We run solar parks and wash the modules ourselves, with our own crews and our own repair shop.
We need a radio-controlled, battery-powered robot that drives on the modules and washes them with water and a rotating brush.

1. It washes a strip 1,200 mm wide in one pass, with cold water, and does not scratch the glass.
2. It climbs and descends wet glass at 20 degrees, at 18 m/min or more, while the supply hose drags on it with 50 N from any side. It crosses gaps of 150 mm between modules.
3. Our supply hose ends in a G1/2 thread and gives 6 bar. The robot must spray at least 20 L/min, and must not run over its hose.
4. It runs on 24 V, as our chargers do, with motors rated at 350 W together, and works 4 hours on a charge.
5. Two people lift it onto the modules. It weighs no more than 30 kg, and each handhold takes 200 N. It fits a van bay 1,450 mm wide, 1,200 mm long and 550 mm high.
6. It lives outdoors in its own spray: IP65.
7. It stops by itself at the edge of the modules and when the radio fails. It has a stop button, and stays put on the slope without power.
8. Above 15 degrees it works on a safety rope. A fall of 0.3 m pulls 2.4 kN on the rope's fixing.
9. One technician changes the brush and the battery on site with hand tools. Parts that wear come from catalogues.
10. We expect to order 300 a year. The maker is a small sheet-metal and machining shop. It can take on one small plastic mould at most, and assembles by hand at benches.

**Design reasoning**

**What the brief means in forces**

I estimate 34 kg, or 335 N. On 20 degrees 115 N pulls downhill and 315 N presses on the glass. The hose adds 50 N. The brush drags about 13 N and carries about 30 N of the weight. Climbing then needs a friction of (115 + 50 + 13) / (315 - 30) = 0.62. The other hard case is tipping over the front, facing downhill with the brush beyond the eave.

**1. Tracks, because of the gap**

A 250 mm wheel sinks 125 - √(125² - 75²) = 25 mm into a 150 mm gap and then climbs a module's edge. Two belts, 80 mm wide with 510 mm between axles, bridge it. The belts are T10 timing belts faced with soft diamond-pattern rubber, for which I expect a friction of 0.68 to 0.88 on wet glass. Four acetal rollers a side carry the lower run.

**2. One brush, in front**

A second head behind would add about 8.5 kg to a machine that is already heavy. One 150 x 1,200 mm roller with soft 0.2 mm nylon filament does the work. The battery sits at the far rear to balance it, which puts the centre of mass about 196 mm behind the front axles.

**3. The head rests on the chassis, not on the glass**

Support wheels on the head would drop off at an eave. A free head would lean on its bristles with 83 N x 0.128 m / 0.145 m = 73 N, where 30 N is wanted. So the head hinges on two 10 mm pins and rests on two locked M6 screws. They stand 69 mm from the pivot and the brush axis 145 mm, so one turn moves the brush 2.1 mm. The normal setting presses the bristles in by 17 mm. A swing-up prop holds them 24 mm clear for storage.

**4. A thin tub inside a stiff frame**

The tub keeps water out, carries the battery, the electrics and the lid, and ties the two sides together at the rear. I leave that to folded 1.2 mm aluminium sheet. A tub of 3 mm, to do the frame's work as well, would itself gain 0.70 m² x 1.8 mm x 2,680 kg/m³ = 3.4 kg. The loads of the tracks and the head run through 4 mm inner track plates, two 20 x 40 rails and a cross beam of the same profile.

**5. Track drive**

- Climbing takes 178 N. Shared, that is 89 N x 44.6 mm = 4.0 N m a side; on one track alone it is 7.9 N m. Each 100 W motor with its 40:1 gearhead gives 0.318 x 40 x 0.85 = 10.8 N m.
- At 75 rpm, 28 teeth of 10 mm give 21 m/min.
- A bearing on a stub axle in the outer plate carries the far end of each drive pulley, so the gearhead does not take the belt's pull alone.
- Spring-applied brakes are to hold the robot without power. With the hose that takes (115 + 50) N x 44.6 mm = 7.4 N m, or 3.7 N m a side. The gearmotor's specification doesn't give the brake's torque yet, and must before release.

**6. Brush drive**

A motor in line with the brush would put 26 mm of coupling and 166 mm of motor beyond its end. A 1:1 chain to a motor behind the rail needs 57 mm. The 150 W motor gives 0.48 x 12.5 x 0.9 = 5.4 N m at 240 rpm. Bristle drag takes 13 N x 0.058 m = 0.75 N m, before losses. At rated torque the chain pulls 5.4 / 0.0184 = 293 N. Two-row bearings carry the overhung sprockets, and an acetal shoe takes up wear.

**7. A hose that can pull from any side**

A fixed inlet at the rear would lay the hose under the tracks in a turn. A mast on two ball bearings turns with the hose and holds the inlet about 460 mm above the glass. Its rotary union carries water but none of the supply hose's pull. Four 140 degree nozzles, 85 mm up, each wet 2 x 85 x tan 70° = 467 mm at a pitch of 290 mm.

**8. Stopping and holding**

Four ultrasonic sensors look down at the corners. The front pair sits 49 mm ahead of the idler axles. A 0.2 s ramp from 0.35 m/s takes 35 mm. In a turn the ends of the tracks swing out meanwhile by about 35 x 318 / 280 = 40 mm, from half the least length that the check below asks of them and half their gauge; a delay of 40 ms adds 16 mm. So all four sensors stand 56 mm outside the belts, the rear pair on steel arms. Close to the tub, 76 mm inboard of the belts' outer edges, the rear pair would let a belt hang over a side edge before seeing it. The stop button cuts the supply of the drive relay and of both brakes, whatever the controller does. Each rope eye screws into a block that two M6 screws tie through the tub to the inner track plate. In a straight pull, shared equally, that is 1,200 N / (6 x 4 mm) = 50 MPa on the plate's holes. But the eye sits 13.2 mm inboard of the plate's middle. Without help from the tub's rear wall, 2,400 N x 13.2 mm = 32 N m would bend the plate's tail, 47 x 4 mm ahead of the block, at about 253 MPa, and 6061-T6 yields at 276. The wall's share must be worked out before release, or the tail made thicker.

**Making it, 300 a year**

- Tub, lid, hood, cowl and brackets: laser-cut and folded, with no tools of their own.
- Track plates, end plates and bracket parts: laser-cut plate. The pivot, lug and centre brackets are welded, and their screw holes have play for the distortion.
- Beam and rails: sawn slotted profile, with T-nuts for whatever needs adjusting.
- Pulleys: sawn from toothed extrusion, 1,200 x 81 mm = 97 m a year, then turned and bored. This saves cutting teeth.
- Axles, track rollers, shafts and spindle: turned. Chain case and motor mount: milled, because they hold bearings and shafts in line.
- Chain cover: the one moulding, in ASA, with 1 degree of draft.
- Control board: made and populated by a board maker.
- Bought: gearmotors, belts, stainless sealed bearings, chain, sprockets, coupling, brush, strip brush, hinges, latches, union, fittings, nozzles, sensors, battery, enclosure and connectors.

**Cables and hoses**

The control box is wired and shut on the bench. Every lead to it ends in a keyed screw plug, and split glands let the plugs of the outside leads through the tub. The brush motor's cable has a connector on the beam and a loop at the pivot. A 10 mm feed tube runs from the mast to the head. It must be released before the lid is swung right over.

**Assembly and service**

1. Weld and coat the brackets and the mast.
2. Fit plates, rails and gearmotors to the tub.
3. Fit pulleys and rollers, slide the belts on, add the outer flanges and plates, and tension.
4. Fit beam, brackets and sensors, then the electrics.
5. Build the mast onto the lid, and hinge the lid.
6. Build the head and pin it on. Slide the brush in last.

The brush comes out to the left after three screws in its door. With the lid open, the battery comes out after two plugs and two thumb screws. A belt comes off sideways, once it is slackened and the front sensor beside it, its outer plate and its outer flanges are off.

**Check against the brief**

1. Strip of 1,200 mm: met; the bristles cover it all. No scratching: to be tested.
2. Speed: met, 21 m/min. 20 degrees: to be tested; it needs 0.62 of friction. Tipping: the weight holds an estimated 49 N m, against 28 from the hose and 6 from braking, or 14 if the tracks lock. That leaves 7 N m in hand, and is to be tested. Gap: on the level the centre of mass has 196 - 150 = 46 mm in hand, or 335 N x 46 mm = 15 N m. Facing down 20 degrees, with the mast swung forward, only about 6 mm is left, or 315 N x 6 mm = 1.9 N m. A hose that pulls forward takes 50 N x 0.46 m = 23 N m: **missed** in both cases, unless the brush on the far module props the front, which is to be tested. Against the hose's worst pull and locked tracks the idlers must move forward, on longer belts, by at least (28 + 14 - 1.9) N m / 315 N = 127 mm. The belts have only 108 mm to the brush, so the head must move forward too, far enough for the front sensors to fit between; as a quarter of the weight it adds a quarter of its own move to the idlers', and the van leaves 1,200 - 1,070 = 130 mm for it. The model below does not have these moves of idlers, belts, head and front sensors yet; they hold up its release.
3. G1/2: met. Flow: about 24 L/min at 6 bar by estimate; 20 L/min would need (20/24)² x 6 = 4.2 bar. To be tested. Hose kept clear: to be tested, above all in reverse, and at the arms of the rear sensors, where it can catch.
4. 24 V: met by pack and motors. The buyer's chargers: open. The seven-cell lithium-ion pack is full at 7 x 4.2 = 29.4 V, and its charging socket takes 7 A; the buyer has to say what the chargers give, and if they don't suit, pack or chargers must change. 350 W: met, 2 x 100 + 150 W. Run time: 882 Wh x 0.9 / 157 W = 5 hours, on an estimated draw; to be tested.
5. Mass: **missed**, about 34 kg against 30. The head must go up as a load of its own, which leaves about 34 - 8.5 = 25.5 kg; it comes off by two pins, a connector and the feed tube. Its centre of mass is an estimated 221 mm ahead of the front axles, so that of the rest is (34 x 196 + 8.5 x 221) / 25.5 = 335 mm behind them, and there the handles stand. Lifted by them with the head on, the robot tips forward. The buyer has to say whether two lifts will do. Handholds: half of the 25.5 kg is 125 N each; the 200 N is to be tested. Size: met, 1,289 mm wide, 1,045 mm long (about 1,070 with the head propped up) and 475 mm high.
6. IP65: to be tested. Motors, box and connectors are rated for it; the tub relies on its gasket and sealed screws.
7. Edge stop: to be tested. The front sensors leave 14 mm after the ramp, which a delay of 40 ms at 0.35 m/s uses up. The delay is to be measured; a longer one needs more reach, beside the belts for all four sensors and ahead of the idlers for the front pair. So do idlers that move by more than 127 mm, beside the belts: with the head 130 mm forward they move 127 + 130 / 4 = 160 mm, half the tracks' length is 335 mm, and the sensors need (35 + 14) x 335 / 280 = 59 mm. They also see a gap as an edge, so crossing has its own command, which stops the tracks if no glass is seen again within 150 mm. At an eave, where no far module props the brush, the idlers then stand 150 + 35 + 14 - 49 = 150 mm beyond the edge, delay included: they must move forward for this too, whatever the brush does at a gap, and the stop is to be tested with the hose pulling forward. Radio loss, stop button and brakes: provided, to be tested.
8. Rope: the eyes break over 8.2 kN, or 4.1 kN sideways. The whole fixing is to be proof-tested at 2.4 kN.
9. Brush and battery: met. Wear parts from catalogues: **missed** in part. Belts, bearings, chain, sprockets and brush are, but the track rollers, pulleys, chain shoe and brush plugs are our own. The repair shop would need a stock of these four from us, which is for the buyer to accept or refuse.
10. One mould: met. The spoked pulley extrusion also needs a die, which the extruder would have to make and keep.

design.py (build123d, millimetres) builds the pieces and their assembly, and ends with product, the parts list, where each made piece names the folder of its shop programs. Its other words: bodies: what moves as one, the first standing still; joins: how the copies of a body hold; joints: a tree, each at 0 in the pose drawn; stops: copies that meet at the end of a range; couples: gears, screws, belts and cables; followers: pushed along until they touch; rolls: how it runs on the floor; cables: drawn only; order: each copy with the way it comes from, and how far; show: about six seconds of the product at work; along: threaded on before the wire is fixed; carries: the load of its use; yearly: how many are made in a year; spec: the ratings, loads, sizes and flows of such a product; drives: what moves each axis; tools: tool points with their payload. Part 1 of 5:

FILE: design.py
"""Tracked solar panel cleaning robot: 24 V, radio-controlled, one 1200 mm roller brush."""
from functools import cache
from math import acos, atan2, cos, degrees, hypot, pi, radians, sin, sqrt, tan

from build123d import *
from build123d.topology import SkipClean


# x runs across the robot, y aft from the cross beam's front face, z up from the glass.
UP, DOWN, FORE, AFT, RIGHT, LEFT = (0, 0, 1), (0, 0, -1), (0, -1, 0), (0, 1, 0), (1, 0, 0), (-1, 0, 0)
SIDES = (1, -1)
ON_BASE = (Align.CENTER, Align.CENTER, Align.MIN)
HANGING = (Align.CENTER, Align.CENTER, Align.MAX)

# Threads and holes
PITCH = {3: 0.5, 4: 0.7, 5: 0.8, 6: 1.0, 8: 1.25}
TAP_DRILL = {3: 2.5, 4: 3.3, 5: 4.2, 6: 5.0, 8: 6.8}
CLEAR = {3: 3.4, 4: 4.5, 5: 5.5, 6: 6.6, 8: 9.0}
CLINCH_HOLE = {4: 5.4, 5: 6.4}
WASHER = {5: (5.3, 10, 1), 6: (6.4, 12, 1.6)}
LARGE_WASHER = {6: (6.4, 18, 1.6), 8: (8.4, 24, 2)}  # ISO 7093
G18, G14, G12 = (9.73, 0.907), (13.16, 1.337), (20.96, 1.814)  # ISO 228 pipe threads: diameter, pitch
POINT = 0.3  # length of a drill's point for each millimetre of its diameter
LEAD = 0.5  # lead-in chamfer of seats and shaft ends
GLAND_PLAY = 0.4
PRESS, SEAT_PRESS = 0.01, 0.02  # m5 on a bearing's journal, N7 in its seat
SKIN = 1.2  # sheet of tub, lid and hood; bends have one thickness of inner radius

# Ball bearings, stainless with two lip seals: bore, outside, width, outside of the inner ring
B6000, B6002, B6004 = (10, 26, 8, 15.1), (15, 32, 9, 20.4), (20, 42, 12, 27)
B3002 = (15, 32, 13, 20.4)  # two rows, for an overhung sprocket
SEAT_6002, SEAT_6004, SEAT_3002 = (size[1] - SEAT_PRESS for size in (B6002, B6004, B3002))
CLIP_9, CLIP_12, CLIP_PLAY = (9, 18.5, 1.1), (12, 23, 1.3), 0.05  # DIN 6799: groove, outside, thickness
COUNTERSINK_5 = 11.2  # ISO 10642

# Slotted profiles: cell, slot, lip, width of the cavity, its straight depth, half the core, bore, corner radius
SERIES_20 = (20, 6.2, 1.8, 11, 3.4, 4, 4.2, 2)
SERIES_30 = (30, 8.2, 2.2, 16.5, 5.3, 6, 6.8, 2)
CORNER_PORT = 11.6  # the stock 30 x 30 profile has four ports for M5, 23.2 apart

# Frame
FRAME_Z, CELL = 146, SERIES_20[0]
SLOTS_Z = (FRAME_Z + CELL / 2, FRAME_Z - CELL / 2)
FRAME_TOP = FRAME_Z + CELL
BEAM_LENGTH, BEAM_SPARE_X, BEAM_SEAT_D = 786, 86, 10
RAIL_LENGTH, RAIL_TAP = 500, 20
RAIL_SCREW_Y = (80, 470)
HANDLE_Y, HANDLE_PITCH, HANDLE_REACH, HANDLE_FOOT = 362, 132, 62, 7  # at the centre of mass without the head
TIE_X = -153

# Tub and lid
BODY_Y, TUB_HALF, TUB_LENGTH = 351, 220, 630
TUB_Z, TUB_HEIGHT, TUB_LIP = 20, 197, 12
TUB_FRONT, TUB_REAR, FLOOR = BODY_Y - TUB_LENGTH / 2, BODY_Y + TUB_LENGTH / 2, TUB_Z + SKIN
LID_TOP, LID_HALF, LID_LENGTH, LID_SKIRT, LID_LIP = 222, 223, 642, 32, 8
LID_FRONT, LID_REAR = BODY_Y - LID_LENGTH / 2, BODY_Y + LID_LENGTH / 2
CORNER_GAP = 0.2  # left between two walls for the corner weld
STIFFENER, STIFFENER_HALF, STIFFENER_FRONT, STIFFENER_REAR, STIFFENER_RIB = 2, 205, -38, 36, 30  # about the mast
STIFFENER_SCREW_X, STIFFENER_WINDOW, STIFFENER_WINDOW_X = 23, (100, 40), 138
LID_LEAD_X, LID_CLIPS, LID_LEAD_DROP = -95, (210, 440), 4.5
HINGE_X, HINGE_Z, HINGE_SIZE, HINGE_HOLES, HINGE_LEAF, LID_SWING = 133.5, 187, 40, 25, 4.5, 111
HINGE_Y, SHIM = LID_FRONT - HINGE_LEAF, TUB_FRONT - LID_FRONT
LATCH_X, LATCH_Y, LATCH_Z, LATCH_SCREWS, LATCH_PLATE = 110, LID_REAR + 9, 204, 16, (44, 14, 2)
LATCH_SHANK, LATCH_BALL, LATCH_REACH, LATCH_GRIP, KEEPER_RISE = 8, 15, 62, 30, 5
KEEPER_Z = LATCH_Z - LATCH_REACH + KEEPER_RISE
DOME_Y, DOME_D, DOME_FOOT, DOME_HEIGHT = 575, 52, 13, 43

# Anchors of the safety rope: an eye bolt at each rear corner, in a block that is bolted through the tub to the inner track plate
EYE_COLLAR, EYE_BORE, EYE_RING, EYE_HEIGHT, EYE_SHANK = (20, 6), 20, 8, 36, 13  # DIN 580, M8
ANCHOR_BLOCK, ANCHOR_Z, ANCHOR_TAP, ANCHOR_BOLTS, ANCHOR_TAIL = (20, 16, 56), 55, 14, (27, 47), 40
ANCHOR_X = TUB_HALF - SKIN - ANCHOR_BLOCK[0] / 2
ANCHOR_SCREWS = [(TUB_REAR - SKIN - ahead, ANCHOR_Z) for ahead in ANCHOR_BOLTS]

# Tracks: T10 belts on 28-tooth pulleys
BELT_PITCH, PULLEY_TEETH, BELT_TOOTH = 10, 28, 2.5
PITCH_R = BELT_PITCH * PULLEY_TEETH / (2 * pi)
PULLEY_R, AXLE_Z, TREAD = 43.6, 55, 1.5
DRIVE_Y, WHEELBASE = 537, 510
IDLER_Y = DRIVE_Y - WHEELBASE
BELT_X, BELT_WIDTH = 280, 80
PULLEY_WIDTH, PULLEY_RIM_R, PULLEY_HUB_D, PULLEY_CORE_D, PULLEY_SPOKE = 81, 39, 38, 12, 2.5
PULLEY_X = BELT_X - PULLEY_WIDTH / 2
PULLEY_RELIEF_D, PULLEY_HUB_LENGTH = 29, 30
FLANGE, FLANGE_D, FLANGE_BORE, FLANGE_LEAD, FLANGE_LEAD_ANGLE, FLANGE_SCREW_R, FLANGE_TAP = 2, 98, 62, 2, 30, 35.5, 8
INNER_PLATE, OUTER_PLATE, TRACK_GAP = 4, 3, 102
INNER_FACE = TUB_HALF + INNER_PLATE
OUTER_FACE = INNER_FACE + TRACK_GAP
RAIL_X = INNER_FACE + CELL / 2
PLATE_FRONT, PLATE_REAR, PLATE_LOW, PLATE_HIGH, PLATE_NOSE = IDLER_Y - AXLE_Z, 580, 20, 96, 36
PLATE_UPRIGHT, WASH_SLOT, WASH_PITCH, SPANNER_SLOT = 46, (8, 54), 14, (8, 22)
ROLLER_D, ROLLER_LENGTH, ROLLER_BORE, ROLLER_Y = 40, 76, 23, (115, 225, 335, 445)
ROLLER_SEAT = B6000[1] - 0.08  # acetal needs more grip than metal
ROLLER_Z = AXLE_Z - PULLEY_R + BELT_TOOTH + ROLLER_D / 2
ROLLER_X = BELT_X - ROLLER_LENGTH / 2
ROLLER_TREAD, ROLLER_WAIST, ROLLER_AXLE_D, AXLE_TAP = 16, 28, 12, 14
ROLLER_SHOULDERS = [ROLLER_X - INNER_FACE + z for z in (B6000[2], ROLLER_LENGTH - B6000[2])]
SPACER_D, SPACER_Y, SPACER_Z = 10, (235, 335, 435), 76
POSTS = [(y, ROLLER_Z) for y in ROLLER_Y] + [(y, SPACER_Z) for y in SPACER_Y]
JOURNAL_D, SHOULDER_D, SPIGOT_D, SPIGOT_IN = B6002[0] + PRESS, 19, 11.6, 3.5
STUB_FLATS, STUB_TENON, STUB_PLAY = 13, 2.5, 0.6
TAKE_UP, TAKE_UP_SLOT, TAKE_UP_BLOCK, TAKE_UP_SCREWS, TAKE_UP_STUD, STUD_THROUGH = 15, 12, (12, 12, 32), 10, 80, 7
IDLER_SCREW_SLOT, IDLER_SCREW_HEAD, JACK_SCREW = 8.4, 13, 70  # ISO 273 fine and ISO 4762, for M8
# A stud draws the idler's axle from the inner plate's nose. A screw clamps its outer end to the plate, and a jack screw pushes that screw's head from behind,
# out of the edge sensor's sight, from a block that stands clear of the pulley's flange
TAKE_UP_X = (INNER_FACE + TAKE_UP_BLOCK[0] / 2, OUTER_FACE + OUTER_PLATE + TAKE_UP_BLOCK[0] / 2)
TAKE_UP_Y = (PLATE_FRONT + TAKE_UP_BLOCK[1] / 2, IDLER_Y + 54)
GEARMOTOR_X, GEARMOTOR_D, GEARMOTOR_PILOT, GEARMOTOR_PCD, DRIVE_SHAFT_D = TUB_HALF - SKIN, 60, 36, 50, 14
DRIVE_KEY, DRIVE_KEY_AT = (5, 25, 3, 2.3), 15  # DIN 6885: width, length, depth in shaft and in hub
GEARMOTOR_LEADS = (135, 168)  # outlets behind the face: power, then brake and encoder

# Edge sensors
SENSOR_BOX, SENSOR_HEIGHT, SENSOR_SCREWS, SENSOR_TOP = 32, 52, 12, 140
SENSOR_D, SENSOR_LENGTH, SENSOR_OUT, SENSOR_LEAD, SENSOR_NOTCH = 18, 42, 10, 4, 6
SENSOR_SHEET, SENSOR_BRACKET = 2, 34
FRONT_SENSOR, REAR_SENSOR = (376, -22.5), (376, 644)  # 56 outside the belts, which swing out in a turn
REAR_BRACKET_Z = (115, 128)

# Head pivot and depth stop
PIVOT_Y, PIVOT_X, PIN_D, BUSH_D, BUSH_FLANGE, EYE_R, HEAD_LIFT = -66, 283, 10, 12, 1, 17, 30
ARM, BASE, TENON, TENON_PLAY = 15, 6, 16, 0.4
END_PLAY = 0.4
LUG_X = PIVOT_X + ARM + BUSH_FLANGE + END_PLAY
PIVOT_BASE_WIDTH, PIVOT_SCREWS = 64, 22
LUG_BASE_X, LUG_BASE_WIDTH, LUG_SCREWS = 288, 74, 28
P_CLIP, P_CLIP_DROP, P_CLIP_RISE = 1, 24, 5
DOWEL_D, DOWEL_R, DOWEL_ANGLE, HEEL_R = 6, 24, -64, 28
PIN_HEAD, PIN_LENGTH, PIN_HOLE, CLIP_WIRE = (20, 4), 43, 2.5, 2
PIN_SHANK, PIN_GRIP = PIN_D - 0.1, 2 * ARM + BUSH_FLANGE + END_PLAY
CLIP_AT = PIN_GRIP + 1.5
CENTRE_WIDTH, CHEEK, CENTRE_SCREWS, SEAT_Z = 106, 10, 29, 113
CENTRE_BAR, CENTRE_REACH = 22, 147
DEPTH_ANGLE, DEPTH_X, DEPTH_Y, DEPTH_FIX_X, BUFFER_Y = (40, 30, 5), 30, -135, 45, -124
DEPTH_SCREW, DEPTH_HEAD = 60, 4  # ISO 4017, M6
# The parking prop as it stands on the depth bar, about its pin; it holds the head at PARK_LIFT
PROP_HUB, PROP_TOE, PROP_TIP, PROP_TIP_R, PROP_TAIL, PROP_SWING, PARK_LIFT = 7, 28, (-12, 60), 5, 17, 100, 15.2
PROP_PIN, PROP_PLAY, PROP_FORK, PROP_SET_BACK = 5, 0.6, 28, 10
PROP_PIN_AT = CENTRE_BAR / 2 + PROP_SET_BACK
PROP_AT = (DEPTH_Y + PROP_PIN_AT, SEAT_Z - CHEEK / 2)

# Head, at its working height: u runs aft and v up from the brush axis
BRUSH_LENGTH, BRUSH_Y = 1200, -211
BRUSH_D, BRISTLE_PRESS, CORE_D, CORE_BORE, PLUG_LENGTH, CROSS_PIN, CROSS_PIN_AT = 150, 17, 50, 42, 50, 5, 37.5
BRUSH_Z = BRUSH_D / 2 - BRISTLE_PRESS
DOG_FLATS, DOG_D, DOG_LENGTH, DOG_PLAY, END_ROOM = 14, 16, 28, 0.2, 3  # the core grows 1.8 more than the rail in 30 K
HEAD_RAIL_U, HEAD_RAIL_V, HEAD_CELL, HEAD_HALF, HEAD_RAIL_TAP = 38, 88.5, SERIES_30[0], 604, {8: 24, 5: 18}
HEAD_RAIL_Y, HEAD_RAIL_Z = BRUSH_Y + HEAD_RAIL_U, BRUSH_Z + HEAD_RAIL_V
HEAD_RAIL_REAR, HEAD_RAIL_TOP = HEAD_RAIL_Y + HEAD_CELL / 2, HEAD_RAIL_Z + HEAD_CELL / 2
RIGHT_END_SCREWS = [(5, HEAD_RAIL_U + a * CORNER_PORT, HEAD_RAIL_V + b * CORNER_PORT) for a in SIDES for b in SIDES]
LEFT_END_SCREWS = [(8, HEAD_RAIL_U, HEAD_RAIL_V), (5, HEAD_RAIL_U + CORNER_PORT, HEAD_RAIL_V - CORNER_PORT)]
END_PLATE, END_PLATE_GAP, END_PLATE_LOW = 5, 1, -22
HEAD_END = HEAD_HALF + END_PLATE
ARCH_R, DOOR, DOOR_R, DOOR_LUG, DOOR_SCREW_R, DOOR_ANGLES = BRUSH_D / 2 + 2, 3, 84, 8, 86, (22, 110, 175)
HOOD_HALF, HOOD_FRONT, HOOD_HEM, HOOD_LEDGE, HOOD_KNEE, HOOD_CREASE, HOOD_REAR = 610, -129, -12, 44, -103, -73, 1
HOOD_TOP = HEAD_RAIL_V + HEAD_CELL / 2 + SKIN
GRIP_HALF, GRIP_FRONT, EAR_WIDTH, EAR_REAR = 208, 25, 42, 64
GRIP_DROP, GRIP_SCREWS = 26, 170
SKIRT_SCREW_X, SKIRT_SCREW_V, SKIRT_GAP, HOLDER = (594, 194), 4, 6, 1.5
SKIRT_RAISE = 6  # as the brush is let down further
HOOD_BLOCK, HOOD_BLOCK_LOW, HOOD_BLOCK_SCREWS = (20, 16, 32), -2, (13, 24)
HOOD_BLOCK_U = HOOD_FRONT + SKIN + HOLDER + HOOD_BLOCK[1] / 2
FLANGE_UNIT_BOLTS, FLANGE_UNIT_FOOT, FLANGE_RING = 53, 6.5, (22, 18)  # KFL002

# Brush drive: 42 links of 06B chain on two 12-tooth sprockets; places in the case lie along and across the chain
CHAIN_PITCH, SPROCKET_TEETH, CHAIN_LINKS = 9.525, 12, 42
CENTRES, CHAIN_ANGLE = 142, 50
SPROCKET_R = CHAIN_PITCH / (2 * sin(pi / SPROCKET_TEETH))
MOTOR_U, MOTOR_V = CENTRES * cos(radians(CHAIN_ANGLE)), CENTRES * sin(radians(CHAIN_ANGLE))
MOTOR_Y, MOTOR_Z = BRUSH_Y + MOTOR_U, BRUSH_Z + MOTOR_V
CASE_R, CASE, GASKET, GASKET_GAP, COVER_END, COVER_WALL = 29, 15, 2, 1.4, 657, 3
CASE_FACE = HEAD_END + CASE
COVER_DEPTH = COVER_END - CASE_FACE - GASKET_GAP
COVER_SCREWS, COVER_POST, COVER_WELL, COVER_DRAFT = [(30, 5), (CENTRES - 30, 5)], 12, 7.8, 1
CASE_SCREWS, CASE_BORE = [(24, 19), (24, -19)], 27
CASE_POCKET, CASE_POCKET_DEPTH, CASE_POCKET_ACROSS = 22, 12, 14  # a long one on the tight side, and two round ones beside the shoe's nut
CASE_POCKETS = (CENTRES / 2 - 20, CENTRES / 2 + 20)
# The shoe presses the slack strand in by 11; 11.5 more take up 5.8 mm, which is 1.5% of wear
SHOE, SHOE_R, SHOE_PRESS, SHOE_TRAVEL, SHOE_SCREW, NUT_TRACK = (44, 13, 15), 60, 11, 11.5, 7, (8.2, 9)
JOURNAL, SPROCKET_BORE, SPROCKET_HUB, SPROCKET_TOOTH = 21, 12, (25, 20), 5.3
SPROCKET_X = HEAD_END + JOURNAL
SPROCKET_KEY, COUPLING_KEY = (4, 14, 2.5, 1.8), (3, 10, 1.8, 1.4)  # DIN 6885
COUPLING_D, COUPLING_LENGTH, COUPLING_HUB, COUPLING_BORE, SLEEVE_COLLAR = 20, 26, 11, 10, 1
COUPLING_X = HEAD_END - SLEEVE_COLLAR - COUPLING_LENGTH
MOTOR_X, MOTOR_D, MOTOR_LENGTH, MOTOR_PILOT, MOTOR_PILOT_LENGTH, MOTOR_PCD, MOTOR_LEAD, MOTOR_LEAD_ANGLE = 578, 56, 166, 22, 3, 37, 150, -60
MOUNT_R, MOUNT_FLANGE, MOUNT_OPEN, MOUNT_EARS, MOUNT_EAR_R, MOUNT_BLEND = 26, 5, 3, (31, 15), 6, 9
MOUNT_LENGTH, MOUNT_WELL, MOUNT_DRAIN = HEAD_HALF - MOTOR_X, 8, (5, 2)
MOUNT_DOWEL, MOUNT_DOWEL_R, MOUNT_DOWEL_ANGLES, MOUNT_DOWEL_DEPTH, MOUNT_DOWEL_SLIP = (4, 20), 21, (-22, -158), 8, 4.05
COWL_X, COWL_END, COWL_FOOT, COWL_SCREWS = 418, 583, 13, (427, 595)
COWL_SLOPE, COWL_FACE, COWL_RISE, COWL_FALL, COWL_ROOF = 70, 35.5, 57, 32, 50

# Water
NOZZLE_X, SPRAY_U, SPRAY_V, TUBE_D, TUBE_BORE = (145, 435), -116, 74, 10, 7
FITTING_D, FITTING_RUN, FITTING_STOP, FITTING_EAR, FITTING_EAR_AT = 18, 23, 7, (7.5, 3.2), 12
MAST_Y, MAST_SWING, MAST_RISE, MAST_ROOT_Z, MAST_LENGTH, MAST_D, MAST_WALL = 90, 13.5, 25, 288, 400, 32, 1.5
MAST_SLOT, MAST_SLOT_WIDTH = (150, 245), 18
STAND, STAND_HEIGHT, STAND_HALF, STAND_FOOT, STAND_DEPTH, STAND_SCREWS = 3, 46, 42, 58, 66, (51, 19)
STAND_TOP = LID_TOP + STAND_HEIGHT
HOUSING_D, HOUSING_HEIGHT, HOUSING_MOUTH, HOUSING_WAIST = 57, 64, 49, 37
HOUSING_Z = STAND_TOP + 1
MAST_BEARINGS, SPINDLE_UP, SPINDLE_DOWN, SPINDLE_FLANGE, SPINDLE_BORE = (5, 31), 55, 14, (36, 3), 10  # above the bracket
SPINDLE_PITCH, SPINDLE_RELIEF, SPINDLE_SHOULDER, SPINDLE_FLATS, PIPE_TAP = 1.5, (17.6, 3), 26, 32, 11
SPINDLE_PILOT = (19.9, 2)  # centres the spindle in the bracket, and so the detent's hole over its ball
UNION_D, UNION_Z, UNION_HEIGHT, PORT_Z, OUTLET_Z = 41, 330, 30, 347, 237
UNION_KEY = 8  # hexagon socket in the stem; its key passes the spindle's bore
DETENT_R, DETENT_BALL, DETENT_HOLE, DETENT_TRAVEL, PLUNGER_LENGTH, PLUNGER_GAP = 25, 5, (4, 2), 1, 16, 0.2
HOSE_D, HOSE_BORE, HOSE_START, BARB_LENGTH, BARB_BORE = 14, 10, 26, 20, 8
BARB_D, BARB_NOSE, DRAIN_D, TUBE_DRAIN = 11, 5, 4, 36
INLET_RIM, INLET_FLATS, INLET_LENGTH, INLET_TAP, INLET_SCREW = 8, 27, 22, 13, 16

# Electrics
BOX_Y, BOX, BOX_WALL, BOX_LID, BOX_POSTS = 330, (240, 160, 75), 3, 15, (111, 71)
BOARD, BOARD_RADIUS, BOARD_HOLES = (200, 124, 2), 3, [(x, y) for x in (-94, 0, 94) for y in (-56, 56)]
BOARD_Z, LEAD_Z = FLOOR + 11, 78
# Keyed screw connectors: the socket's panel thread, its spanner flats, the coupling thread, the plug's diameter and length
CONNECTORS = {"Small": ((12, 1), 14, (8, 1), 10, 32), "Large": ((16, 1.5), 19, (12, 1), 17, 45), "Battery": ((21, 1), 25, (22, 1.5), 27, 55)}
SOCKET_FLANGE, SOCKET_NOSE, SOCKET_BACK, PLUG_GAP = 3, 11, 13, 1
PLUGS = {  # sockets on the board: x, y, and the connector in line with it in the box's wall
    "battery": (12, 42, "Battery"), "stop": (-14, 42, "Small"),
    "right motor": (64, 42, "Large"), "left motor": (-64, 42, "Large"), "right brake": (36, 42, "Small"), "left brake": (-36, 42, "Small"),
    "right rear": (92, 42, "Small"), "left rear": (-92, 42, "Small"), "right front": (92, -42, "Small"), "left front": (-92, -42, "Small"),
    "brush": (64, -42, "Large"), "beacon": (-64, -42, "Small"), "radio": (-42, -42, "Small")}
SMALL_GLAND, LARGE_GLAND, BRUSH_GLAND_X, REAR_GLAND = 16, 20, 150, (588, 125)  # split glands, whose holes pass the plugs
PANEL = {"stop": (-185, 125, 22), "switch": (185, 125, 12), "charge": (-165, 60, 16), "breather": (165, 60, 12), "antenna": (180, 163, 12)}  # x, z, thread
RADIO, RADIO_AT, ANTENNA_PUCK, ANTENNA_STUD = (44, 26, 14), (380, 120), (46, 15), 12
BATTERY_Y, BATTERY, PAD, PAD_GAP = 611, (280, 80, 115), 6, 4  # behind the gearmotors, against the head's weight
PACK_SOCKETS, PACK_SOCKET_Z = {"Battery": 120, "Large": -120}, 90  # power and charging
TRAY_HALF, TRAY_WALL, TRAY_WINDOW, CLAMP, CLAMP_WIDTH, CLAMP_RIB, CLAMP_RIB_HALF, CLAMP_EAR = 162, 25, 60, 2, 30, 12, 135, 20
TRAY_PLAY, TRAY_STOP = 0.5, 18
POST_FLATS, POST_LENGTH, SEAL_WASHER, THUMB_SCREW, THUMB_HEAD = 10, BATTERY[2] + PAD_GAP, (5.7, 10, 1), 12, 20
POST_X = (BATTERY[0] + THUMB_HEAD) / 2 + 2  # the pack lifts out between the thumb screws' heads
CONNECTOR_AT, CONNECTOR_YAW, CONNECTOR_LENGTH, CONNECTOR_TIE = (232, 19, FRAME_TOP + 9), 18, 70, 21


def polar(radius, angle):
    return radius * cos(radians(angle)), radius * sin(radians(angle))


def square(reach):
    """The corners of a square, reach from its middle each way."""
    return [(a * reach, b * reach) for a in SIDES for b in SIDES]


def at(origin, z_dir=UP, x_dir=None):
    return Location(Plane(origin, x_dir=x_dir or (AFT if z_dir[0] else RIGHT), z_dir=z_dir))


def turned(*profile):
    """A half section of (radius, z) points, revolved about z."""
    with BuildPart() as part:
        with BuildSketch(Plane.XZ):
            Polygon(*profile, align=None)
        revolve(axis=Axis.Z)
    return part.part


def folded(thickness, *middle):
    """The section of a folded sheet along its middle line."""
    with BuildSketch() as section:
        with BuildLine():
            FilletPolyline(*middle, radius=1.5 * thickness)
        trace(line_width=thickness)
    return section.sketch


def rod(d, z0, z1, mode=Mode.ADD):
    with Locations((0, 0, min(z0, z1))):
        Cylinder(d / 2, abs(z1 - z0), align=ON_BASE, mode=mode)


def block(xs, ys, zs, mode=Mode.ADD):
    with Locations(tuple(sum(span) / 2 for span in (xs, ys, zs))):
        Box(*(abs(b - a) for a, b in (xs, ys, zs)), mode=mode)


def hexagon(flats, z0, z1, mode=Mode.ADD):
    with BuildPart() as prism:
        with BuildSketch(Plane.XY.offset(z0)):
            RegularPolygon(flats / 2, 6, major_radius=False)
        extrude(amount=z1 - z0)
    add(prism.part, mode=mode)


def drilled(d, depth):
    add(turned((0, 0), (d / 2, 0), (d / 2, -depth), (0, -depth - POINT * d)), mode=Mode.SUBTRACT)


def drill_depth(size, thread):
    return thread + 3 * PITCH[size]


def tapped(size, thread):
    """A blind tapped hole down from the present places."""
    drilled(TAP_DRILL[size], drill_depth(size, thread))
    rod(size, -thread, 0, Mode.SUBTRACT)


def rims(part, d, *heights):
    """The round edges of one diameter about z, at these heights."""
    return [e for e in part.edges().filter_by(GeomType.CIRCLE) if abs(2 * e.radius - d) < 0.01 and any((e.arc_center - Vector(0, 0, z)).length < 0.01 for z in heights)]


def spanner_flats(across, z0, z1):
    for s in SIDES:
        block((s * across / 2, s * across), (-across, across), (z0, z1), Mode.SUBTRACT)


def keyway(key, bore, z0, z1):
    block((0, bore / 2 + key[3]), (-key[0] / 2, key[0] / 2), (z0, z1), Mode.SUBTRACT)


def keyseat(key, shaft_d, z):
    """A keyseat with round ends in the +x side of a shaft along z."""
    with BuildPart() as seat:
        with BuildSketch(Plane.YZ.offset(shaft_d / 2 - key[2])):
            with Locations((0, z)):
                SlotOverall(key[1], key[0], rotation=90)
        extrude(amount=key[0])
    return seat.part


# ---------------------------------------------------------------- standard parts

@cache
def make_cap_screw(d, length):
    head, key = {4: (7, 3), 5: (8.5, 4), 6: (10, 5), 8: (13, 6)}[d]
    with BuildPart() as screw:
        add(turned((0, -length), (0.38 * d, -length), (d / 2, 0.12 * d - length), (d / 2, 0), (head / 2, 0), (head / 2, 0.9 * d), (head / 2 - 0.1 * d, d), (0, d)))
        hexagon(key, 0.45 * d, d, Mode.SUBTRACT)
    return screw.part


@cache
def make_button_screw(d, length):
    head, key, high = {3: (5.7, 2), 4: (7.6, 2.5), 5: (9.5, 3), 6: (10.5, 4)}[d] + (0.55 * d,)
    with BuildPart() as screw:
        with BuildSketch(Plane.XZ):
            with BuildLine():
                Polyline((0.4 * d, high), (0, high), (0, -length), (0.38 * d, -length), (d / 2, 0.12 * d - length), (d / 2, 0), (head / 2, 0), (head / 2, 0.15 * high))
                RadiusArc((head / 2, 0.15 * high), (0.4 * d, high), -d)
            make_face()
        revolve(axis=Axis.Z)
        hexagon(key, 0.4 * high, high, Mode.SUBTRACT)
    return screw.part


@cache
def make_hex_bolt(d, length):
    flats, high = {5: (8, 3.5), 6: (10, 4)}[d]
    with BuildPart() as bolt:
        add(make_nut(d, flats, high))
        add(turned((0, -length), (0.38 * d, -length), (d / 2, 0.12 * d - length), (d / 2, high), (0, high)))
    return bolt.part


@cache
def make_countersunk_screw(d, length, head):
    with BuildPart() as screw:
        add(turned((0, -length), (0.38 * d, -length), (d / 2, 0.12 * d - length), (d / 2, (d - head) / 2), (head / 2, 0), (0, 0)))
        hexagon(2 * d / 3, -0.4 * d, 0, Mode.SUBTRACT)
    return screw.part


@cache
def make_set_screw(d, length):
    with BuildPart() as screw:
        add(turned((0, -length), (0.38 * d, -length), (d / 2, 0.12 * d - length), (d / 2, 0), (0, 0)))
        hexagon(d / 2, -0.4 * d, 0, Mode.SUBTRACT)
    return screw.part


@cache
def make_stud(d, length):
    return turned((0, -length), (0.38 * d, -length), (d / 2, 0.12 * d - length), (d / 2, 0), (0, 0))


@cache
def make_dowel(d, length):
    return turned((0, 0), (0.4 * d, 0), (d / 2, 0.1 * d), (d / 2, length - 0.1 * d), (0.4 * d, length), (0, length))


@cache
def make_nut(d, flats, high, collar=0):
    with BuildPart() as nut:
        hexagon(flats, 0, high)
        add(turned((0, 0), (flats / 2, 0), (0.6 * flats, 0.08 * flats), (0.6 * flats, high - 0.08 * flats), (flats / 2, high), (0, high)), mode=Mode.INTERSECT)
        if collar:
            rod(0.9 * flats, high, high + collar)
        rod(d, 0, high + collar, Mode.SUBTRACT)
    return nut.part


@cache
def make_ring(bore, outside, thick):
    return turned((bore / 2, 0), (outside / 2, 0), (outside / 2, thick), (bore / 2, thick))


@cache
def make_clinch_nut(d):
    body, shank = {4: 7.9, 5: 8.7}[d], CLINCH_HOLE[d]
    return turned((d / 2, -0.9), (shank / 2, -0.9), (shank / 2, 0), (body / 2, 0), (body / 2, 2), (d / 2, 2))


@cache
def make_slot_nut(d, series):
    """Slides along x in a slot whose outer face is z = 0."""
    cell, slot, lip, cavity, straight, core = series[:6]
    half, neck, floor = cavity / 2 - 0.5, slot / 2 - 0.15, cell / 2 - core - 1
    side = [(neck, -0.5), (neck, -lip), (half, -lip), (half, -straight), (half + straight - floor, -floor)]
    with BuildPart() as nut:
        with BuildSketch(Plane.YZ):
            Polygon(*side, *[(-y, z) for y, z in side[::-1]], align=None)
        extrude(amount=d + 1, both=True)
        Hole(d / 2)
    return nut.part


@cache
def make_inner_ring(size):
    with BuildPart() as ring:
        add(make_ring(size[0], size[3], size[2]))
        chamfer(rims(ring, size[0], 0, size[2]), 0.3)
    return ring.part


@cache
def make_outer_ring(size):
    """With its balls and both seals."""
    inside, land, outside, width = size[3] / 2 + 0.05, size[1] / 2 - 0.16 * (size[1] - size[0]), size[1] / 2, size[2]
    half = [(inside, 0.3), (land, 0.3), (land, 0), (outside - 0.3, 0), (outside, 0.3)]
    return turned(*half, *[(r, width - z) for r, z in half[::-1]])


@cache
def make_gland(d):
    """Body and seal are in two halves, which the cap draws shut round the lead."""
    flats, cap, high, bore = {SMALL_GLAND: (20, 20, 22, SENSOR_LEAD + 0.2), LARGE_GLAND: (24, 24, 25, 7.2)}[d]
    with BuildPart() as gland:
        add(turned((0, -8), (d / 2, -8), (d / 2, 5.5), (cap / 2, 5.5), (cap / 2, high - 5), (0.36 * cap, high), (0, high)))
        hexagon(flats, 0, 3.5)
        Hole(bore / 2)
    return gland.part


def socket_nose(size):
    """The coupling thread along +z, with the keyway that clocks the plug."""
    d = CONNECTORS[size][2][0]
    with BuildPart() as nose:
        rod(d, 0, SOCKET_NOSE)
        rod(0.7 * d, SOCKET_FLANGE + PLUG_GAP, SOCKET_NOSE, Mode.SUBTRACT)
        block((0, 0.42 * d), (-0.1 * d, 0.1 * d), (SOCKET_FLANGE + PLUG_GAP, SOCKET_NOSE), Mode.SUBTRACT)
    return nose.part


@cache
def make_socket(size):
    (d, _), flats = CONNECTORS[size][:2]
    with BuildPart() as socket:
        rod(d, -SOCKET_BACK, 0)
        hexagon(flats, 0, SOCKET_FLANGE)
        add(socket_nose(size))
    return socket.part


@cache
def make_plug(size):
    """Its coupling ring's mouth lies on z = 0; z runs toward the lead."""
    (nose, _), d, length = CONNECTORS[size][2:]
    depth = SOCKET_NOSE - SOCKET_FLANGE - PLUG_GAP
    with BuildPart() as plug:
        add(turned((0, 0), (d / 2, 0), (d / 2, 0.3 * length), (0.44 * d, 0.3 * length), (0.44 * d, 0.7 * length), (0.25 * d, length), (0, length)))
        add(make_ring(0.7 * nose - 0.2, nose, depth), mode=Mode.SUBTRACT)
        block((0, 0.42 * nose - 0.2), (0.1 - 0.1 * nose, 0.1 * nose - 0.1), (0, depth))
    return plug.part


@cache
def make_spring_pin(d, length):
    """ISO 8752 as driven in, with its slit closed."""
    return turned((0.3 * d, 0), (0.42 * d, 0), (d / 2, 0.2 * d), (d / 2, length - 0.2 * d), (0.42 * d, length), (0.3 * d, length))


@cache
def make_e_clip(size):
    groove, outside, thick = size
    with BuildPart() as clip:
        with BuildSketch():
            Circle(outside / 2)
            Circle(groove / 2, mode=Mode.SUBTRACT)
            Rectangle(outside, 0.85 * groove, align=(Align.MIN, Align.CENTER), mode=Mode.SUBTRACT)
        extrude(amount=thick)
    return clip.part


def clip_groove(size, z, way=1):
    """The groove for an E-clip that lies against a face at z."""
    with Locations(at((0, 0, z), (0, 0, way))):
        add(make_ring(size[0], size[1], size[2] + CLIP_PLAY), mode=Mode.SUBTRACT)


@cache
def make_key(key, shaft_d):
    return keyseat(key, shaft_d, 0)


@cache
def make_spring_clip():
    """R-clip: the straight leg lies along x in the pin's cross hole, the waved leg springs over the pin."""
    over = (PIN_D + CLIP_WIRE) / 2
    with BuildPart() as clip:
        with BuildLine() as path:
            leg = Line((-14, 0), (16, 0))
            eye = JernArc(leg @ 1, leg % 1, 7, 235)
            Spline(eye @ 1, polar(over, 60), tangents=(eye % 1, polar(1, 150)))
            saddle = JernArc(polar(over, 60), polar(1, 150), over, 70)
            catch = JernArc(saddle @ 1, saddle % 1, 3, -70)
            Line(catch @ 1, catch @ 1 + catch % 1 * 6)
        with BuildSketch(Plane(leg @ 0, z_dir=leg % 0)):
            Circle(CLIP_WIRE / 2)
        sweep(path=path.wire())
    return clip.part


# ---------------------------------------------------------------- frame

@cache
def slotted_section(series, cells):
    """A slotted profile, one cell wide along x and one or two cells along y."""
    cell, slot, lip, cavity, straight, core, bore, corner = series
    floor = cell / 2 - core
    side = [(slot / 2, 0), (slot / 2, -lip), (cavity / 2, -lip), (cavity / 2, -straight), (cavity / 2 + straight - floor, -floor)]
    middles = [(k - (cells - 1) / 2) * cell for k in range(cells)]
    mouths = [Location((s * cell / 2, y), -90 * s) for y in middles for s in SIDES] + [Location((0, s * cells * cell / 2), 90 - 90 * s) for s in SIDES]
    with BuildSketch() as section:
        RectangleRounded(cell, cells * cell, corner)
        with Locations(*mouths):
            Polygon(*side[::-1], *[(-x, y) for x, y in side], align=None, mode=Mode.SUBTRACT)
        with Locations(*[(0, y) for y in middles]):
            Circle(bore / 2, mode=Mode.SUBTRACT)
        if cells == 2:
            void = [(side[-1][0], floor), (cell / 2 - lip, side[-1][0] + floor - cell / 2 + lip)]
            void += [(x, -y) for x, y in void[::-1]]
            Polygon(*void[::-1], *[(-x, y) for x, y in void], align=None, mode=Mode.SUBTRACT)
        else:
            with Locations(*square(CORNER_PORT)):
                Circle(TAP_DRILL[5] / 2, mode=Mode.SUBTRACT)
    return section.sketch


BEAM_HOLES = [(s * x, z - FRAME_Z) for x in (RAIL_X, BEAM_SPARE_X) for s in SIDES for z in SLOTS_Z]
BEAM_SEAT = CELL / 2 - SERIES_20[5]


@cache
def make_cross_beam():
    with BuildPart() as beam:
        extrude(Plane.YZ * slotted_section(SERIES_20, 2), amount=BEAM_LENGTH / 2, both=True)
        with Locations(*[at((x, -CELL / 2, z), FORE) for x, z in BEAM_HOLES]):
            CounterBoreHole(CLEAR[5] / 2, BEAM_SEAT_D / 2, BEAM_SEAT)
    return beam.part


@cache
def make_side_rail():
    with BuildPart() as rail:
        extrude(slotted_section(SERIES_20, 2), amount=RAIL_LENGTH, dir=DOWN)
        with Locations(*[(0, z - FRAME_Z) for z in SLOTS_Z]):
            Hole(5 / 2, RAIL_TAP)
    return rail.part


@cache
def make_handle():
    """Bridge handle: feet on z = 0, screws along z."""
    foot, bar, width, recess = HANDLE_PITCH / 2, 17, 24, 10
    with BuildPart() as handle:
        with BuildSketch(Plane.XZ) as side:
            Polygon((-foot - 14, 0), (-foot + 14, 0), (-foot + 22, HANDLE_REACH - bar), (foot - 22, HANDLE_REACH - bar), (foot - 14, 0), (foot + 14, 0), (foot - 6, HANDLE_REACH), (-foot + 6, HANDLE_REACH), align=None)
            fillet(side.vertices().group_by(Axis.Y)[-1], 22)
            fillet([v for v in side.vertices() if abs(v.Y - HANDLE_REACH + bar) < 0.01], 9)
        extrude(amount=width / 2, both=True)
        fillet([e for e in handle.edges() if abs(e.center().Y) > width / 2 - 0.01 and e.center().Z > 0.01], 5)
        with Locations(*[(s * foot, 0, 0) for s in SIDES]):
            rod(CLEAR[5], 0, HANDLE_FOOT, Mode.SUBTRACT)
            rod(recess, HANDLE_FOOT, HANDLE_REACH, Mode.SUBTRACT)
        for s in SIDES:
            block((s * foot, s * HANDLE_PITCH), (-recess / 2, recess / 2), (HANDLE_FOOT, HANDLE_REACH), Mode.SUBTRACT)
    return handle.part


def make_cable_tie(above=0, below=SENSOR_LEAD + 0.5):
    """Round the beam, with room for what it holds on and under it."""
    with BuildPart() as tie:
        with BuildSketch(Plane.YZ):
            with Locations((0, (above - below) / 2)):
                RectangleRounded(CELL + 2.4, 2 * CELL + above + below + 2.4, 3.2)
                RectangleRounded(CELL, 2 * CELL + above + below, 2, mode=Mode.SUBTRACT)
        extrude(amount=2.4, both=True)
        block((-3.5, 3.5), (-CELL / 2 - 5, -CELL / 2 - 1), (-CELL, -CELL + 6))
    return tie.part


def tray(width, length, height, side_lip, end_lip=0):
    """A folded tray, open upward, its floor's underside on z = 0. A lip turns outward, or inward if it is negative."""
    # The corners and their relief slots are welded shut; the weld metal is left out
    low, relief, open_corner = SKIN / 2, 2.5 * SKIN, SKIN + CORNER_GAP
    with BuildPart() as part:
        for plane, across, along, lip, other in ((Plane.XZ, width, length, side_lip, 0), (Plane.YZ, length, width, end_lip, side_lip)):
            wall, bend = (across - SKIN) / 2, along / 2 - max(relief, 1 - other)  # the punch passes between the other walls' lips
            extrude(plane * folded(SKIN, (-wall, height / 2), (-wall, low), (wall, low), (wall, height / 2)), amount=bend, both=True)
            for s in SIDES:
                with BuildSketch(plane):
                    with Locations((s * wall, relief)):
                        Rectangle(SKIN, height - relief * (2 if lip else 1), align=(Align.CENTER, Align.MIN))
                extrude(amount=along / 2 - open_corner, both=True)
                if lip:
                    rim = folded(SKIN, (s * wall, height / 2), (s * wall, height - low), (s * (across / 2 + lip), height - low))
                    extrude(plane * rim, amount=bend, both=True)
    return part.part


GEARMOTOR_SCREWS = [(DRIVE_Y + a, AXLE_Z + b) for a, b in square(GEARMOTOR_PCD / sqrt(8))]
RAIL_SCREWS = [(y, z) for y in RAIL_SCREW_Y for z in SLOTS_Z]
HINGE_SCREW_X = [s * HINGE_X + k * HINGE_HOLES / 2 for s in SIDES for k in SIDES]
BOX_SCREWS = [(a * BOX_POSTS[0], b * BOX_POSTS[1]) for a, b in square(1)]
FRONT_GLANDS = [(PLUGS["right front"][0], SMALL_GLAND), (PLUGS["left front"][0], SMALL_GLAND), (BRUSH_GLAND_X, LARGE_GLAND)]
LATCH_SCREW_X = [s * LATCH_X + k * LATCH_SCREWS for s in SIDES for k in SIDES]
MAST_SCREWS = [(a * STAND_SCREWS[0], b * STAND_SCREWS[1]) for a, b in square(1)]
STIFFENER_SCREWS = [(s * STIFFENER_SCREW_X, 0) for s in SIDES]


def pierce(plane, holes, depth):
    """Round holes (u, v, diameter) through a wall that lies behind the plane."""
    with BuildSketch(plane) as pattern:
        for u, v, d in holes:
            with Locations((u, v)):
                Circle(d / 2)
    extrude(pattern.sketch, amount=-depth, mode=Mode.SUBTRACT)


def make_tub():
    origin = Vector(0, -BODY_Y, -TUB_Z)
    side = [(y, z, CLEAR[5]) for y, z in RAIL_SCREWS + POSTS + GEARMOTOR_SCREWS]
    side += [(DRIVE_Y, AXLE_Z, GEARMOTOR_PILOT + 0.4), (*REAR_GLAND, SMALL_GLAND + GLAND_PLAY)] + [(REAR_SENSOR[1], z, CLINCH_HOLE[4]) for z in REAR_BRACKET_Z]
    side += [(y, z, CLEAR[6]) for y, z in ANCHOR_SCREWS]
    front = [(x, HINGE_Z - HINGE_HOLES / 2, CLINCH_HOLE[5]) for x in HINGE_SCREW_X] + [(x, LEAD_Z, d + GLAND_PLAY) for x, d in FRONT_GLANDS]
    rear = [(x, z, d + GLAND_PLAY) for x, z, d in PANEL.values()] + [(x, KEEPER_Z, CLINCH_HOLE[4]) for x in LATCH_SCREW_X]
    rear += [(s * ANCHOR_X, ANCHOR_Z, 8 + GLAND_PLAY) for s in SIDES]
    floor = [(x, BOX_Y + y, CLEAR[4]) for x, y in BOX_SCREWS] + [(s * POST_X, BATTERY_Y, CLEAR[5]) for s in SIDES]
    with BuildPart() as tub:
        add(tray(2 * TUB_HALF, TUB_LENGTH, TUB_HEIGHT, -TUB_LIP, -TUB_LIP))
        pierce(Plane(origin + (TUB_HALF, 0, 0), AFT, RIGHT), side, 2 * TUB_HALF)
        pierce(Plane(origin + (0, TUB_FRONT, 0), RIGHT, FORE), front, SKIN)
        pierce(Plane(origin + (0, TUB_REAR - SKIN, 0), RIGHT, FORE), rear, SKIN)
        pierce(Plane(origin + (0, 0, FLOOR)), floor, SKIN)
    return tub.part


def make_lid():
    with BuildPart() as lid:
        add(tray(2 * LID_HALF, LID_LENGTH, LID_SKIRT, LID_LIP), rotation=(0, 180, 0))
        pierce(Plane.XY, [(x, MAST_Y + y - BODY_Y, CLEAR[5]) for x, y in MAST_SCREWS + STIFFENER_SCREWS] + [(0, DOME_Y - BODY_Y, 12 + GLAND_PLAY)], SKIN)
        pierce(Plane.XZ.offset(LID_LENGTH / 2), [(x, HINGE_Z + HINGE_HOLES / 2 - LID_TOP, CLINCH_HOLE[5]) for x in HINGE_SCREW_X], SKIN)
        pierce(Plane.XZ.offset(SKIN - LID_LENGTH / 2), [(x, LATCH_Z - LID_TOP, CLINCH_HOLE[4]) for x in LATCH_SCREW_X], SKIN)
    return lid.part


def make_lid_stiffener():
    """Bonded and screwed across the lid under the mast: its rib and the lid's front wall share the mast's moment."""
    rib, low = STIFFENER_REAR - STIFFENER / 2, -STIFFENER / 2
    with BuildPart() as stiffener:
        extrude(Plane.YZ * folded(STIFFENER, (STIFFENER_FRONT, low), (rib, low), (rib, -STIFFENER_RIB)), amount=STIFFENER_HALF, both=True)
        pierce(Plane.XY, [(x, y, CLEAR[5]) for x, y in MAST_SCREWS + STIFFENER_SCREWS], STIFFENER)
        with BuildSketch():
            with Locations(*[(s * STIFFENER_WINDOW_X, (STIFFENER_FRONT + rib) / 2) for s in SIDES]):
                SlotOverall(*STIFFENER_WINDOW)
        extrude(amount=-STIFFENER, mode=Mode.SUBTRACT)
    return stiffener.part


@cache
def make_cable_clip():
    with BuildPart() as clip:
        Box(16, 16, 1.5, align=HANGING)
        Box(6, 8, LID_LEAD_DROP + 3, align=HANGING)
        with Locations(at((0, 0, -LID_LEAD_DROP), AFT)):
            Hole(3.2 / 2)
    return clip.part


def make_lid_gasket():
    """At its free height; the shut lid squeezes it from 5.5 to 3.8."""
    with BuildPart() as gasket:
        with BuildSketch():
            RectangleRounded(2 * TUB_HALF - 6, TUB_LENGTH - 6, 3)
            RectangleRounded(2 * (TUB_HALF - TUB_LIP), TUB_LENGTH - 2 * TUB_LIP, 3, mode=Mode.SUBTRACT)
        extrude(amount=-5.5)
    return gasket.part


@cache
def make_hinge_leaf(way):
    """Half of a friction hinge about x: way 1 is the upper leaf, -1 the lower with the pin."""
    half, knuckle = HINGE_SIZE / 2, HINGE_SIZE / 4
    with BuildPart() as leaf:
        block((-half, half), (0, HINGE_LEAF), (0, way * half))
        fillet(leaf.edges().filter_by(Axis.Y).group_by(Axis.Z)[-1 if way > 0 else 0], 3)
        with Locations(at((0, 0, 0), RIGHT)):
            rod(2 * HINGE_LEAF, -half, half)
            if way > 0:
                for s in SIDES:
                    rod(2 * HINGE_LEAF + 0.4, s * (knuckle - 0.1), s * half, Mode.SUBTRACT)
                rod(4.05, -half, half, Mode.SUBTRACT)
        if way < 0:
            with Locations(at((0, 0, 0), RIGHT)):
                rod(2 * HINGE_LEAF + 0.4, -knuckle, knuckle, Mode.SUBTRACT)
                rod(4, -half, half)
        pierce(Plane.XZ, [(s * HINGE_HOLES / 2, way * HINGE_HOLES / 2, CLEAR[5]) for s in SIDES], HINGE_LEAF)
    return leaf.part


@cache
def make_hinge_shim():
    with BuildPart() as shim:
        with BuildSketch():
            RectangleRounded(HINGE_SIZE + 2, 17, 3)
            with GridLocations(HINGE_HOLES, 0, 2, 1):
                Circle(6 / 2, mode=Mode.SUBTRACT)
        extrude(amount=SHIM)
    return shim.part


LATCH_EYE, LATCH_PIN = 12, 4


def latch_plate(wall, z):
    """The screwed plate of a latch's base or keeper, on a wall ahead of the latch's pin."""
    wide, high, thick = LATCH_PLATE
    with BuildPart() as plate:
        with BuildSketch(Plane.XZ.offset(-wall)):
            with Locations((0, z)):
                RectangleRounded(wide, high, 4)
                with GridLocations(2 * LATCH_SCREWS, 0, 2, 1):
                    Circle(CLEAR[4] / 2, mode=Mode.SUBTRACT)
        extrude(amount=-thick)
    return plate.part


@cache
def make_latch_base():
    wall, inside = LID_REAR - LATCH_Y, LATCH_EYE / 2 + 0.1
    with BuildPart() as base:
        add(latch_plate(wall, 0))
        for s in SIDES:
            block((s * inside, s * (inside + LATCH_PLATE[2])), (wall, 5), (-5, 5))
        with Locations(at((0, 0, 0), RIGHT)):
            rod(LATCH_PIN, -inside, inside)
    return base.part

@cache
def make_latch_lever():
    """Rubber, hanging from its pin, stretched by a fifth as it is hooked."""
    with BuildPart() as lever:
        rod(LATCH_SHANK, -LATCH_REACH - LATCH_GRIP, 0)
        with Locations((0, 0, -LATCH_REACH)):
            Sphere(LATCH_BALL / 2)
        with Locations(at((0, 0, -LATCH_REACH - LATCH_GRIP), RIGHT)):
            rod(11, -22, 22)
        with Locations(at((0, 0, 0), RIGHT)):
            Cylinder(LATCH_EYE / 2, LATCH_EYE)
            Hole((LATCH_PIN + 0.05) / 2)
    return lever.part


@cache
def make_latch_keeper():
    """A fork about the latch's pin; the lever's pull holds its ball 2.5 deep in the cup under the prongs."""
    wall, z, slot = TUB_REAR - LATCH_Y, KEEPER_Z - LATCH_Z, LATCH_SHANK + 0.6
    with BuildPart() as keeper:
        add(latch_plate(wall, z))
        block((-10, 10), (wall, 9), (z - 1.5, z + 3))
        with Locations((0, 0, -LATCH_REACH)):
            Sphere(LATCH_BALL / 2, mode=Mode.SUBTRACT)
        Hole(slot / 2)
        block((-slot / 2, slot / 2), (0, 9), (z - 1.5, z + 3), Mode.SUBTRACT)
    return keeper.part


def make_lid_buffer():
    return turned((0, 0), (6, 0), (5, -7), (0, -7))


def make_beacon_base():
    return turned((2, -14), (6, -14), (6, 0), (DOME_D / 2, 0), (DOME_D / 2, DOME_FOOT), (0, DOME_FOOT), (0, -4), (2, -4))


def make_beacon_dome():
    with BuildPart() as dome:
        rod(DOME_D - 1, 0, DOME_HEIGHT - DOME_FOOT)
        fillet(dome.edges().sort_by(Axis.Z)[-1], 23)
    return dome.part


@cache
def make_anchor_block():
    """z = 0 lies on the tub's rear wall, and x runs across the robot."""
    with BuildPart() as part:
        Box(*ANCHOR_BLOCK, align=HANGING)
        tapped(8, ANCHOR_TAP)
        with Locations(*[at((0, 0, -ahead), RIGHT) for ahead in ANCHOR_BOLTS]):
            Hole(6 / 2)
    return part.part


@cache
def make_eye_bolt():
    """DIN 580; the collar bears on z = 0, and the eye looks along x."""
    (collar, high), ring = EYE_COLLAR, (EYE_BORE + EYE_RING) / 2
    with BuildPart() as bolt:
        add(make_stud(8, EYE_SHANK))
        add(turned((0, 0), (collar / 2, 0), (collar / 2, high / 2), (collar / 4, high), (0, high)))
        with Locations(at((0, 0, EYE_HEIGHT - ring - EYE_RING / 2 + 0.5), RIGHT)):
            Torus(ring, EYE_RING / 2)
    return bolt.part


# ---------------------------------------------------------------- tracks

BLOCK_SCREWS = [[(y, AXLE_Z + s * TAKE_UP_SCREWS) for s in SIDES] for y in TAKE_UP_Y]


def track_plate(outline, corner, slot, windows, holes, thickness):
    """A plate drawn in the robot's y and z, about the drive axis; windows are (y, z, length, height), holes (y, z, diameter)."""
    with BuildPart() as plate:
        with BuildSketch(Plane((-DRIVE_Y, -AXLE_Z, 0))) as face:
            Polygon(*outline, align=None)
            fillet(face.vertices(), corner)
            with Locations((IDLER_Y + TAKE_UP / 2 - 3, AXLE_Z)):
                SlotCenterToCenter(TAKE_UP, slot, mode=Mode.SUBTRACT)
            for y, z, long, high in windows:
                with Locations((y, z)):
                    RectangleRounded(long, high, min(8, long / 2 - 1), mode=Mode.SUBTRACT)
            for y, z, d in [(y, z, CLEAR[5]) for y, z in POSTS] + holes:
                with Locations((y, z)):
                    Circle(d / 2, mode=Mode.SUBTRACT)
        extrude(amount=thickness)
    return plate.part


@cache
def make_inner_plate():
    """A nose for the take-up, two uprights for the rail, and a tail for the rope's anchor."""
    (front, rear), half = RAIL_SCREW_Y, PLATE_UPRIGHT / 2
    nose, tail, tail_end = TAKE_UP_BLOCK[2] / 2 + 3, ANCHOR_TAIL / 2, ANCHOR_SCREWS[0][0] + 12
    outline = [(PLATE_FRONT, AXLE_Z - nose), (IDLER_Y, PLATE_LOW), (PLATE_REAR - 15, PLATE_LOW), (tail_end, ANCHOR_Z - tail + 6), (tail_end, ANCHOR_Z + tail - 6), (PLATE_REAR - 30, PLATE_HIGH - 6),
               (rear + half + 15, PLATE_HIGH), (rear + half, FRAME_TOP), (rear - half, FRAME_TOP), (rear - half, PLATE_HIGH - 6), (front + half, PLATE_HIGH - 6), (front + half, FRAME_TOP), (front - half, FRAME_TOP),
               (IDLER_Y, PLATE_HIGH), (PLATE_FRONT, AXLE_Z + nose)]
    windows = [((a + b) / 2, 55, 70, 42) for a, b in zip(ROLLER_Y, ROLLER_Y[1:])] + [(y, 55, 36, 42) for y in (82, 482)]
    holes = [(y, z, CLEAR[5]) for y, z in RAIL_SCREWS + GEARMOTOR_SCREWS] + [(DRIVE_Y, AXLE_Z, GEARMOTOR_PILOT + 0.2)]
    holes += [(y, z, CLEAR[4]) for y, z in BLOCK_SCREWS[0]] + [(y, z, CLEAR[6]) for y, z in ANCHOR_SCREWS]
    return track_plate(outline, 3, TAKE_UP_SLOT, windows, holes, INNER_PLATE)


@cache
def make_outer_plate():
    """Keeps fingers from where the belt runs onto its wheels; its slots let the grit wash out, and pass no finger."""
    outline = [(PLATE_FRONT, PLATE_LOW), (PLATE_REAR, PLATE_LOW), (PLATE_REAR, PLATE_HIGH), (PLATE_FRONT, PLATE_HIGH)]
    bays = [((a + b) / 2, 5) for a, b in zip(ROLLER_Y, ROLLER_Y[1:])] + [(ROLLER_Y[-1] + 42, 4)]
    slots = [(y + (k - (count - 1) / 2) * WASH_PITCH, (PLATE_LOW + PLATE_HIGH) / 2, *WASH_SLOT) for y, count in bays for k in range(count)]
    slots += [(TAKE_UP_Y[1] + s * (TAKE_UP_BLOCK[1] + SPANNER_SLOT[0]) / 2, AXLE_Z, *SPANNER_SLOT) for s in SIDES]  # room for the spanner's jaws on the take-up nuts
    with BuildPart() as plate:
        add(track_plate(outline, PLATE_NOSE, IDLER_SCREW_SLOT, slots, [(y, z, CLEAR[4]) for y, z in BLOCK_SCREWS[1]], OUTER_PLATE))
        with BuildSketch():  # holds the stub axle by its flats
            Circle((SHOULDER_D + STUB_PLAY) / 2)
            Rectangle(2 * SHOULDER_D, STUB_FLATS + STUB_PLAY, mode=Mode.INTERSECT)
        extrude(amount=OUTER_PLATE, mode=Mode.SUBTRACT)
    return plate.part


def tap_both_ends(length):
    with Locations(at((0, 0, 0), DOWN), (0, 0, length)):
        tapped(5, AXLE_TAP)


@cache
def make_plate_spacer():
    with BuildPart() as spacer:
        rod(SPACER_D, 0, TRACK_GAP)
        chamfer(rims(spacer, SPACER_D, 0, TRACK_GAP), LEAD)
        tap_both_ends(TRACK_GAP)
    return spacer.part


@cache
def make_roller_axle():
    with BuildPart() as axle:
        rod(B6000[0] + PRESS, 0, TRACK_GAP)
        rod(ROLLER_AXLE_D, *ROLLER_SHOULDERS)
        for z, way in zip(ROLLER_SHOULDERS, (-1, 1)):
            clip_groove(CLIP_9, z + way * B6000[2], way)
        chamfer(rims(axle, B6000[0] + PRESS, 0, TRACK_GAP), LEAD)
        tap_both_ends(TRACK_GAP)
    return axle.part


@cache
def make_roller():
    with BuildPart() as roller:
        rod(ROLLER_D, 0, ROLLER_LENGTH)
        rod(ROLLER_D, ROLLER_TREAD, ROLLER_LENGTH - ROLLER_TREAD, Mode.SUBTRACT)
        rod(ROLLER_WAIST, 0, ROLLER_LENGTH)
        Hole(ROLLER_BORE / 2)
        with Locations((0, 0, 0), (0, 0, ROLLER_LENGTH)):
            Hole(ROLLER_SEAT / 2, B6000[2])
        chamfer(rims(roller, ROLLER_SEAT, 0, ROLLER_LENGTH) + rims(roller, ROLLER_D, 0, ROLLER_LENGTH), LEAD)
    return roller.part


@cache
def pulley_section(spare=0):
    """Extruded T10 pulley stock: toothed rim, four spokes with screw bosses, hub. The tips, which set the pitch, have stock to spare for turning."""
    root = PULLEY_R - BELT_TOOTH - 0.1
    with BuildSketch() as section:
        Circle(PULLEY_R + spare)
        with PolarLocations(0, PULLEY_TEETH):
            Polygon((root, -2.1), (PULLEY_R + 1, -3.8), (PULLEY_R + 1, 3.8), (root, 2.1), align=None, mode=Mode.SUBTRACT)
        Circle(PULLEY_RIM_R, mode=Mode.SUBTRACT)
        Circle(PULLEY_HUB_D / 2)
        with PolarLocations(0, 2, angular_range=180):
            Rectangle(2 * PULLEY_RIM_R + 2, PULLEY_SPOKE)
        with PolarLocations(FLANGE_SCREW_R, 4):
            Circle(4)
            Rectangle(PULLEY_RIM_R + 1 - FLANGE_SCREW_R, 8, align=(Align.MIN, Align.CENTER))
        Circle(PULLEY_CORE_D / 2, mode=Mode.SUBTRACT)
    return section.sketch


FLANGE_SCREWS = [polar(FLANGE_SCREW_R, 90 * k) for k in range(4)]


def pulley_blank():
    with BuildPart() as pulley:
        extrude(pulley_section(), amount=PULLEY_WIDTH)
        with Locations(*[at((x, y, z), way) for x, y in FLANGE_SCREWS for z, way in ((0, DOWN), (PULLEY_WIDTH, UP))]):
            tapped(3, FLANGE_TAP)
    return pulley.part


@cache
def make_drive_pulley():
    with BuildPart() as pulley:
        add(pulley_blank())
        Hole(DRIVE_SHAFT_D / 2)
        with Locations((0, 0, PULLEY_WIDTH)):
            CounterBoreHole(PULLEY_RELIEF_D / 2, SEAT_6002 / 2, B6002[2], PULLEY_WIDTH - PULLEY_HUB_LENGTH)
        chamfer(rims(pulley, SEAT_6002, PULLEY_WIDTH) + rims(pulley, DRIVE_SHAFT_D, 0), LEAD)
        keyway(DRIVE_KEY, DRIVE_SHAFT_D, 0, PULLEY_HUB_LENGTH)
    return pulley.part


@cache
def make_idler_pulley():
    with BuildPart() as pulley:
        add(pulley_blank())
        Hole(PULLEY_RELIEF_D / 2)
        with Locations((0, 0, 0), (0, 0, PULLEY_WIDTH)):
            Hole(SEAT_6002 / 2, B6002[2])
        chamfer(rims(pulley, SEAT_6002, 0, PULLEY_WIDTH), LEAD)
    return pulley.part


def flange_blank():
    with BuildPart() as blank:
        add(make_ring(FLANGE_BORE, FLANGE_D, FLANGE))
        with Locations(*FLANGE_SCREWS):
            Hole(CLEAR[3] / 2)
    return blank.part
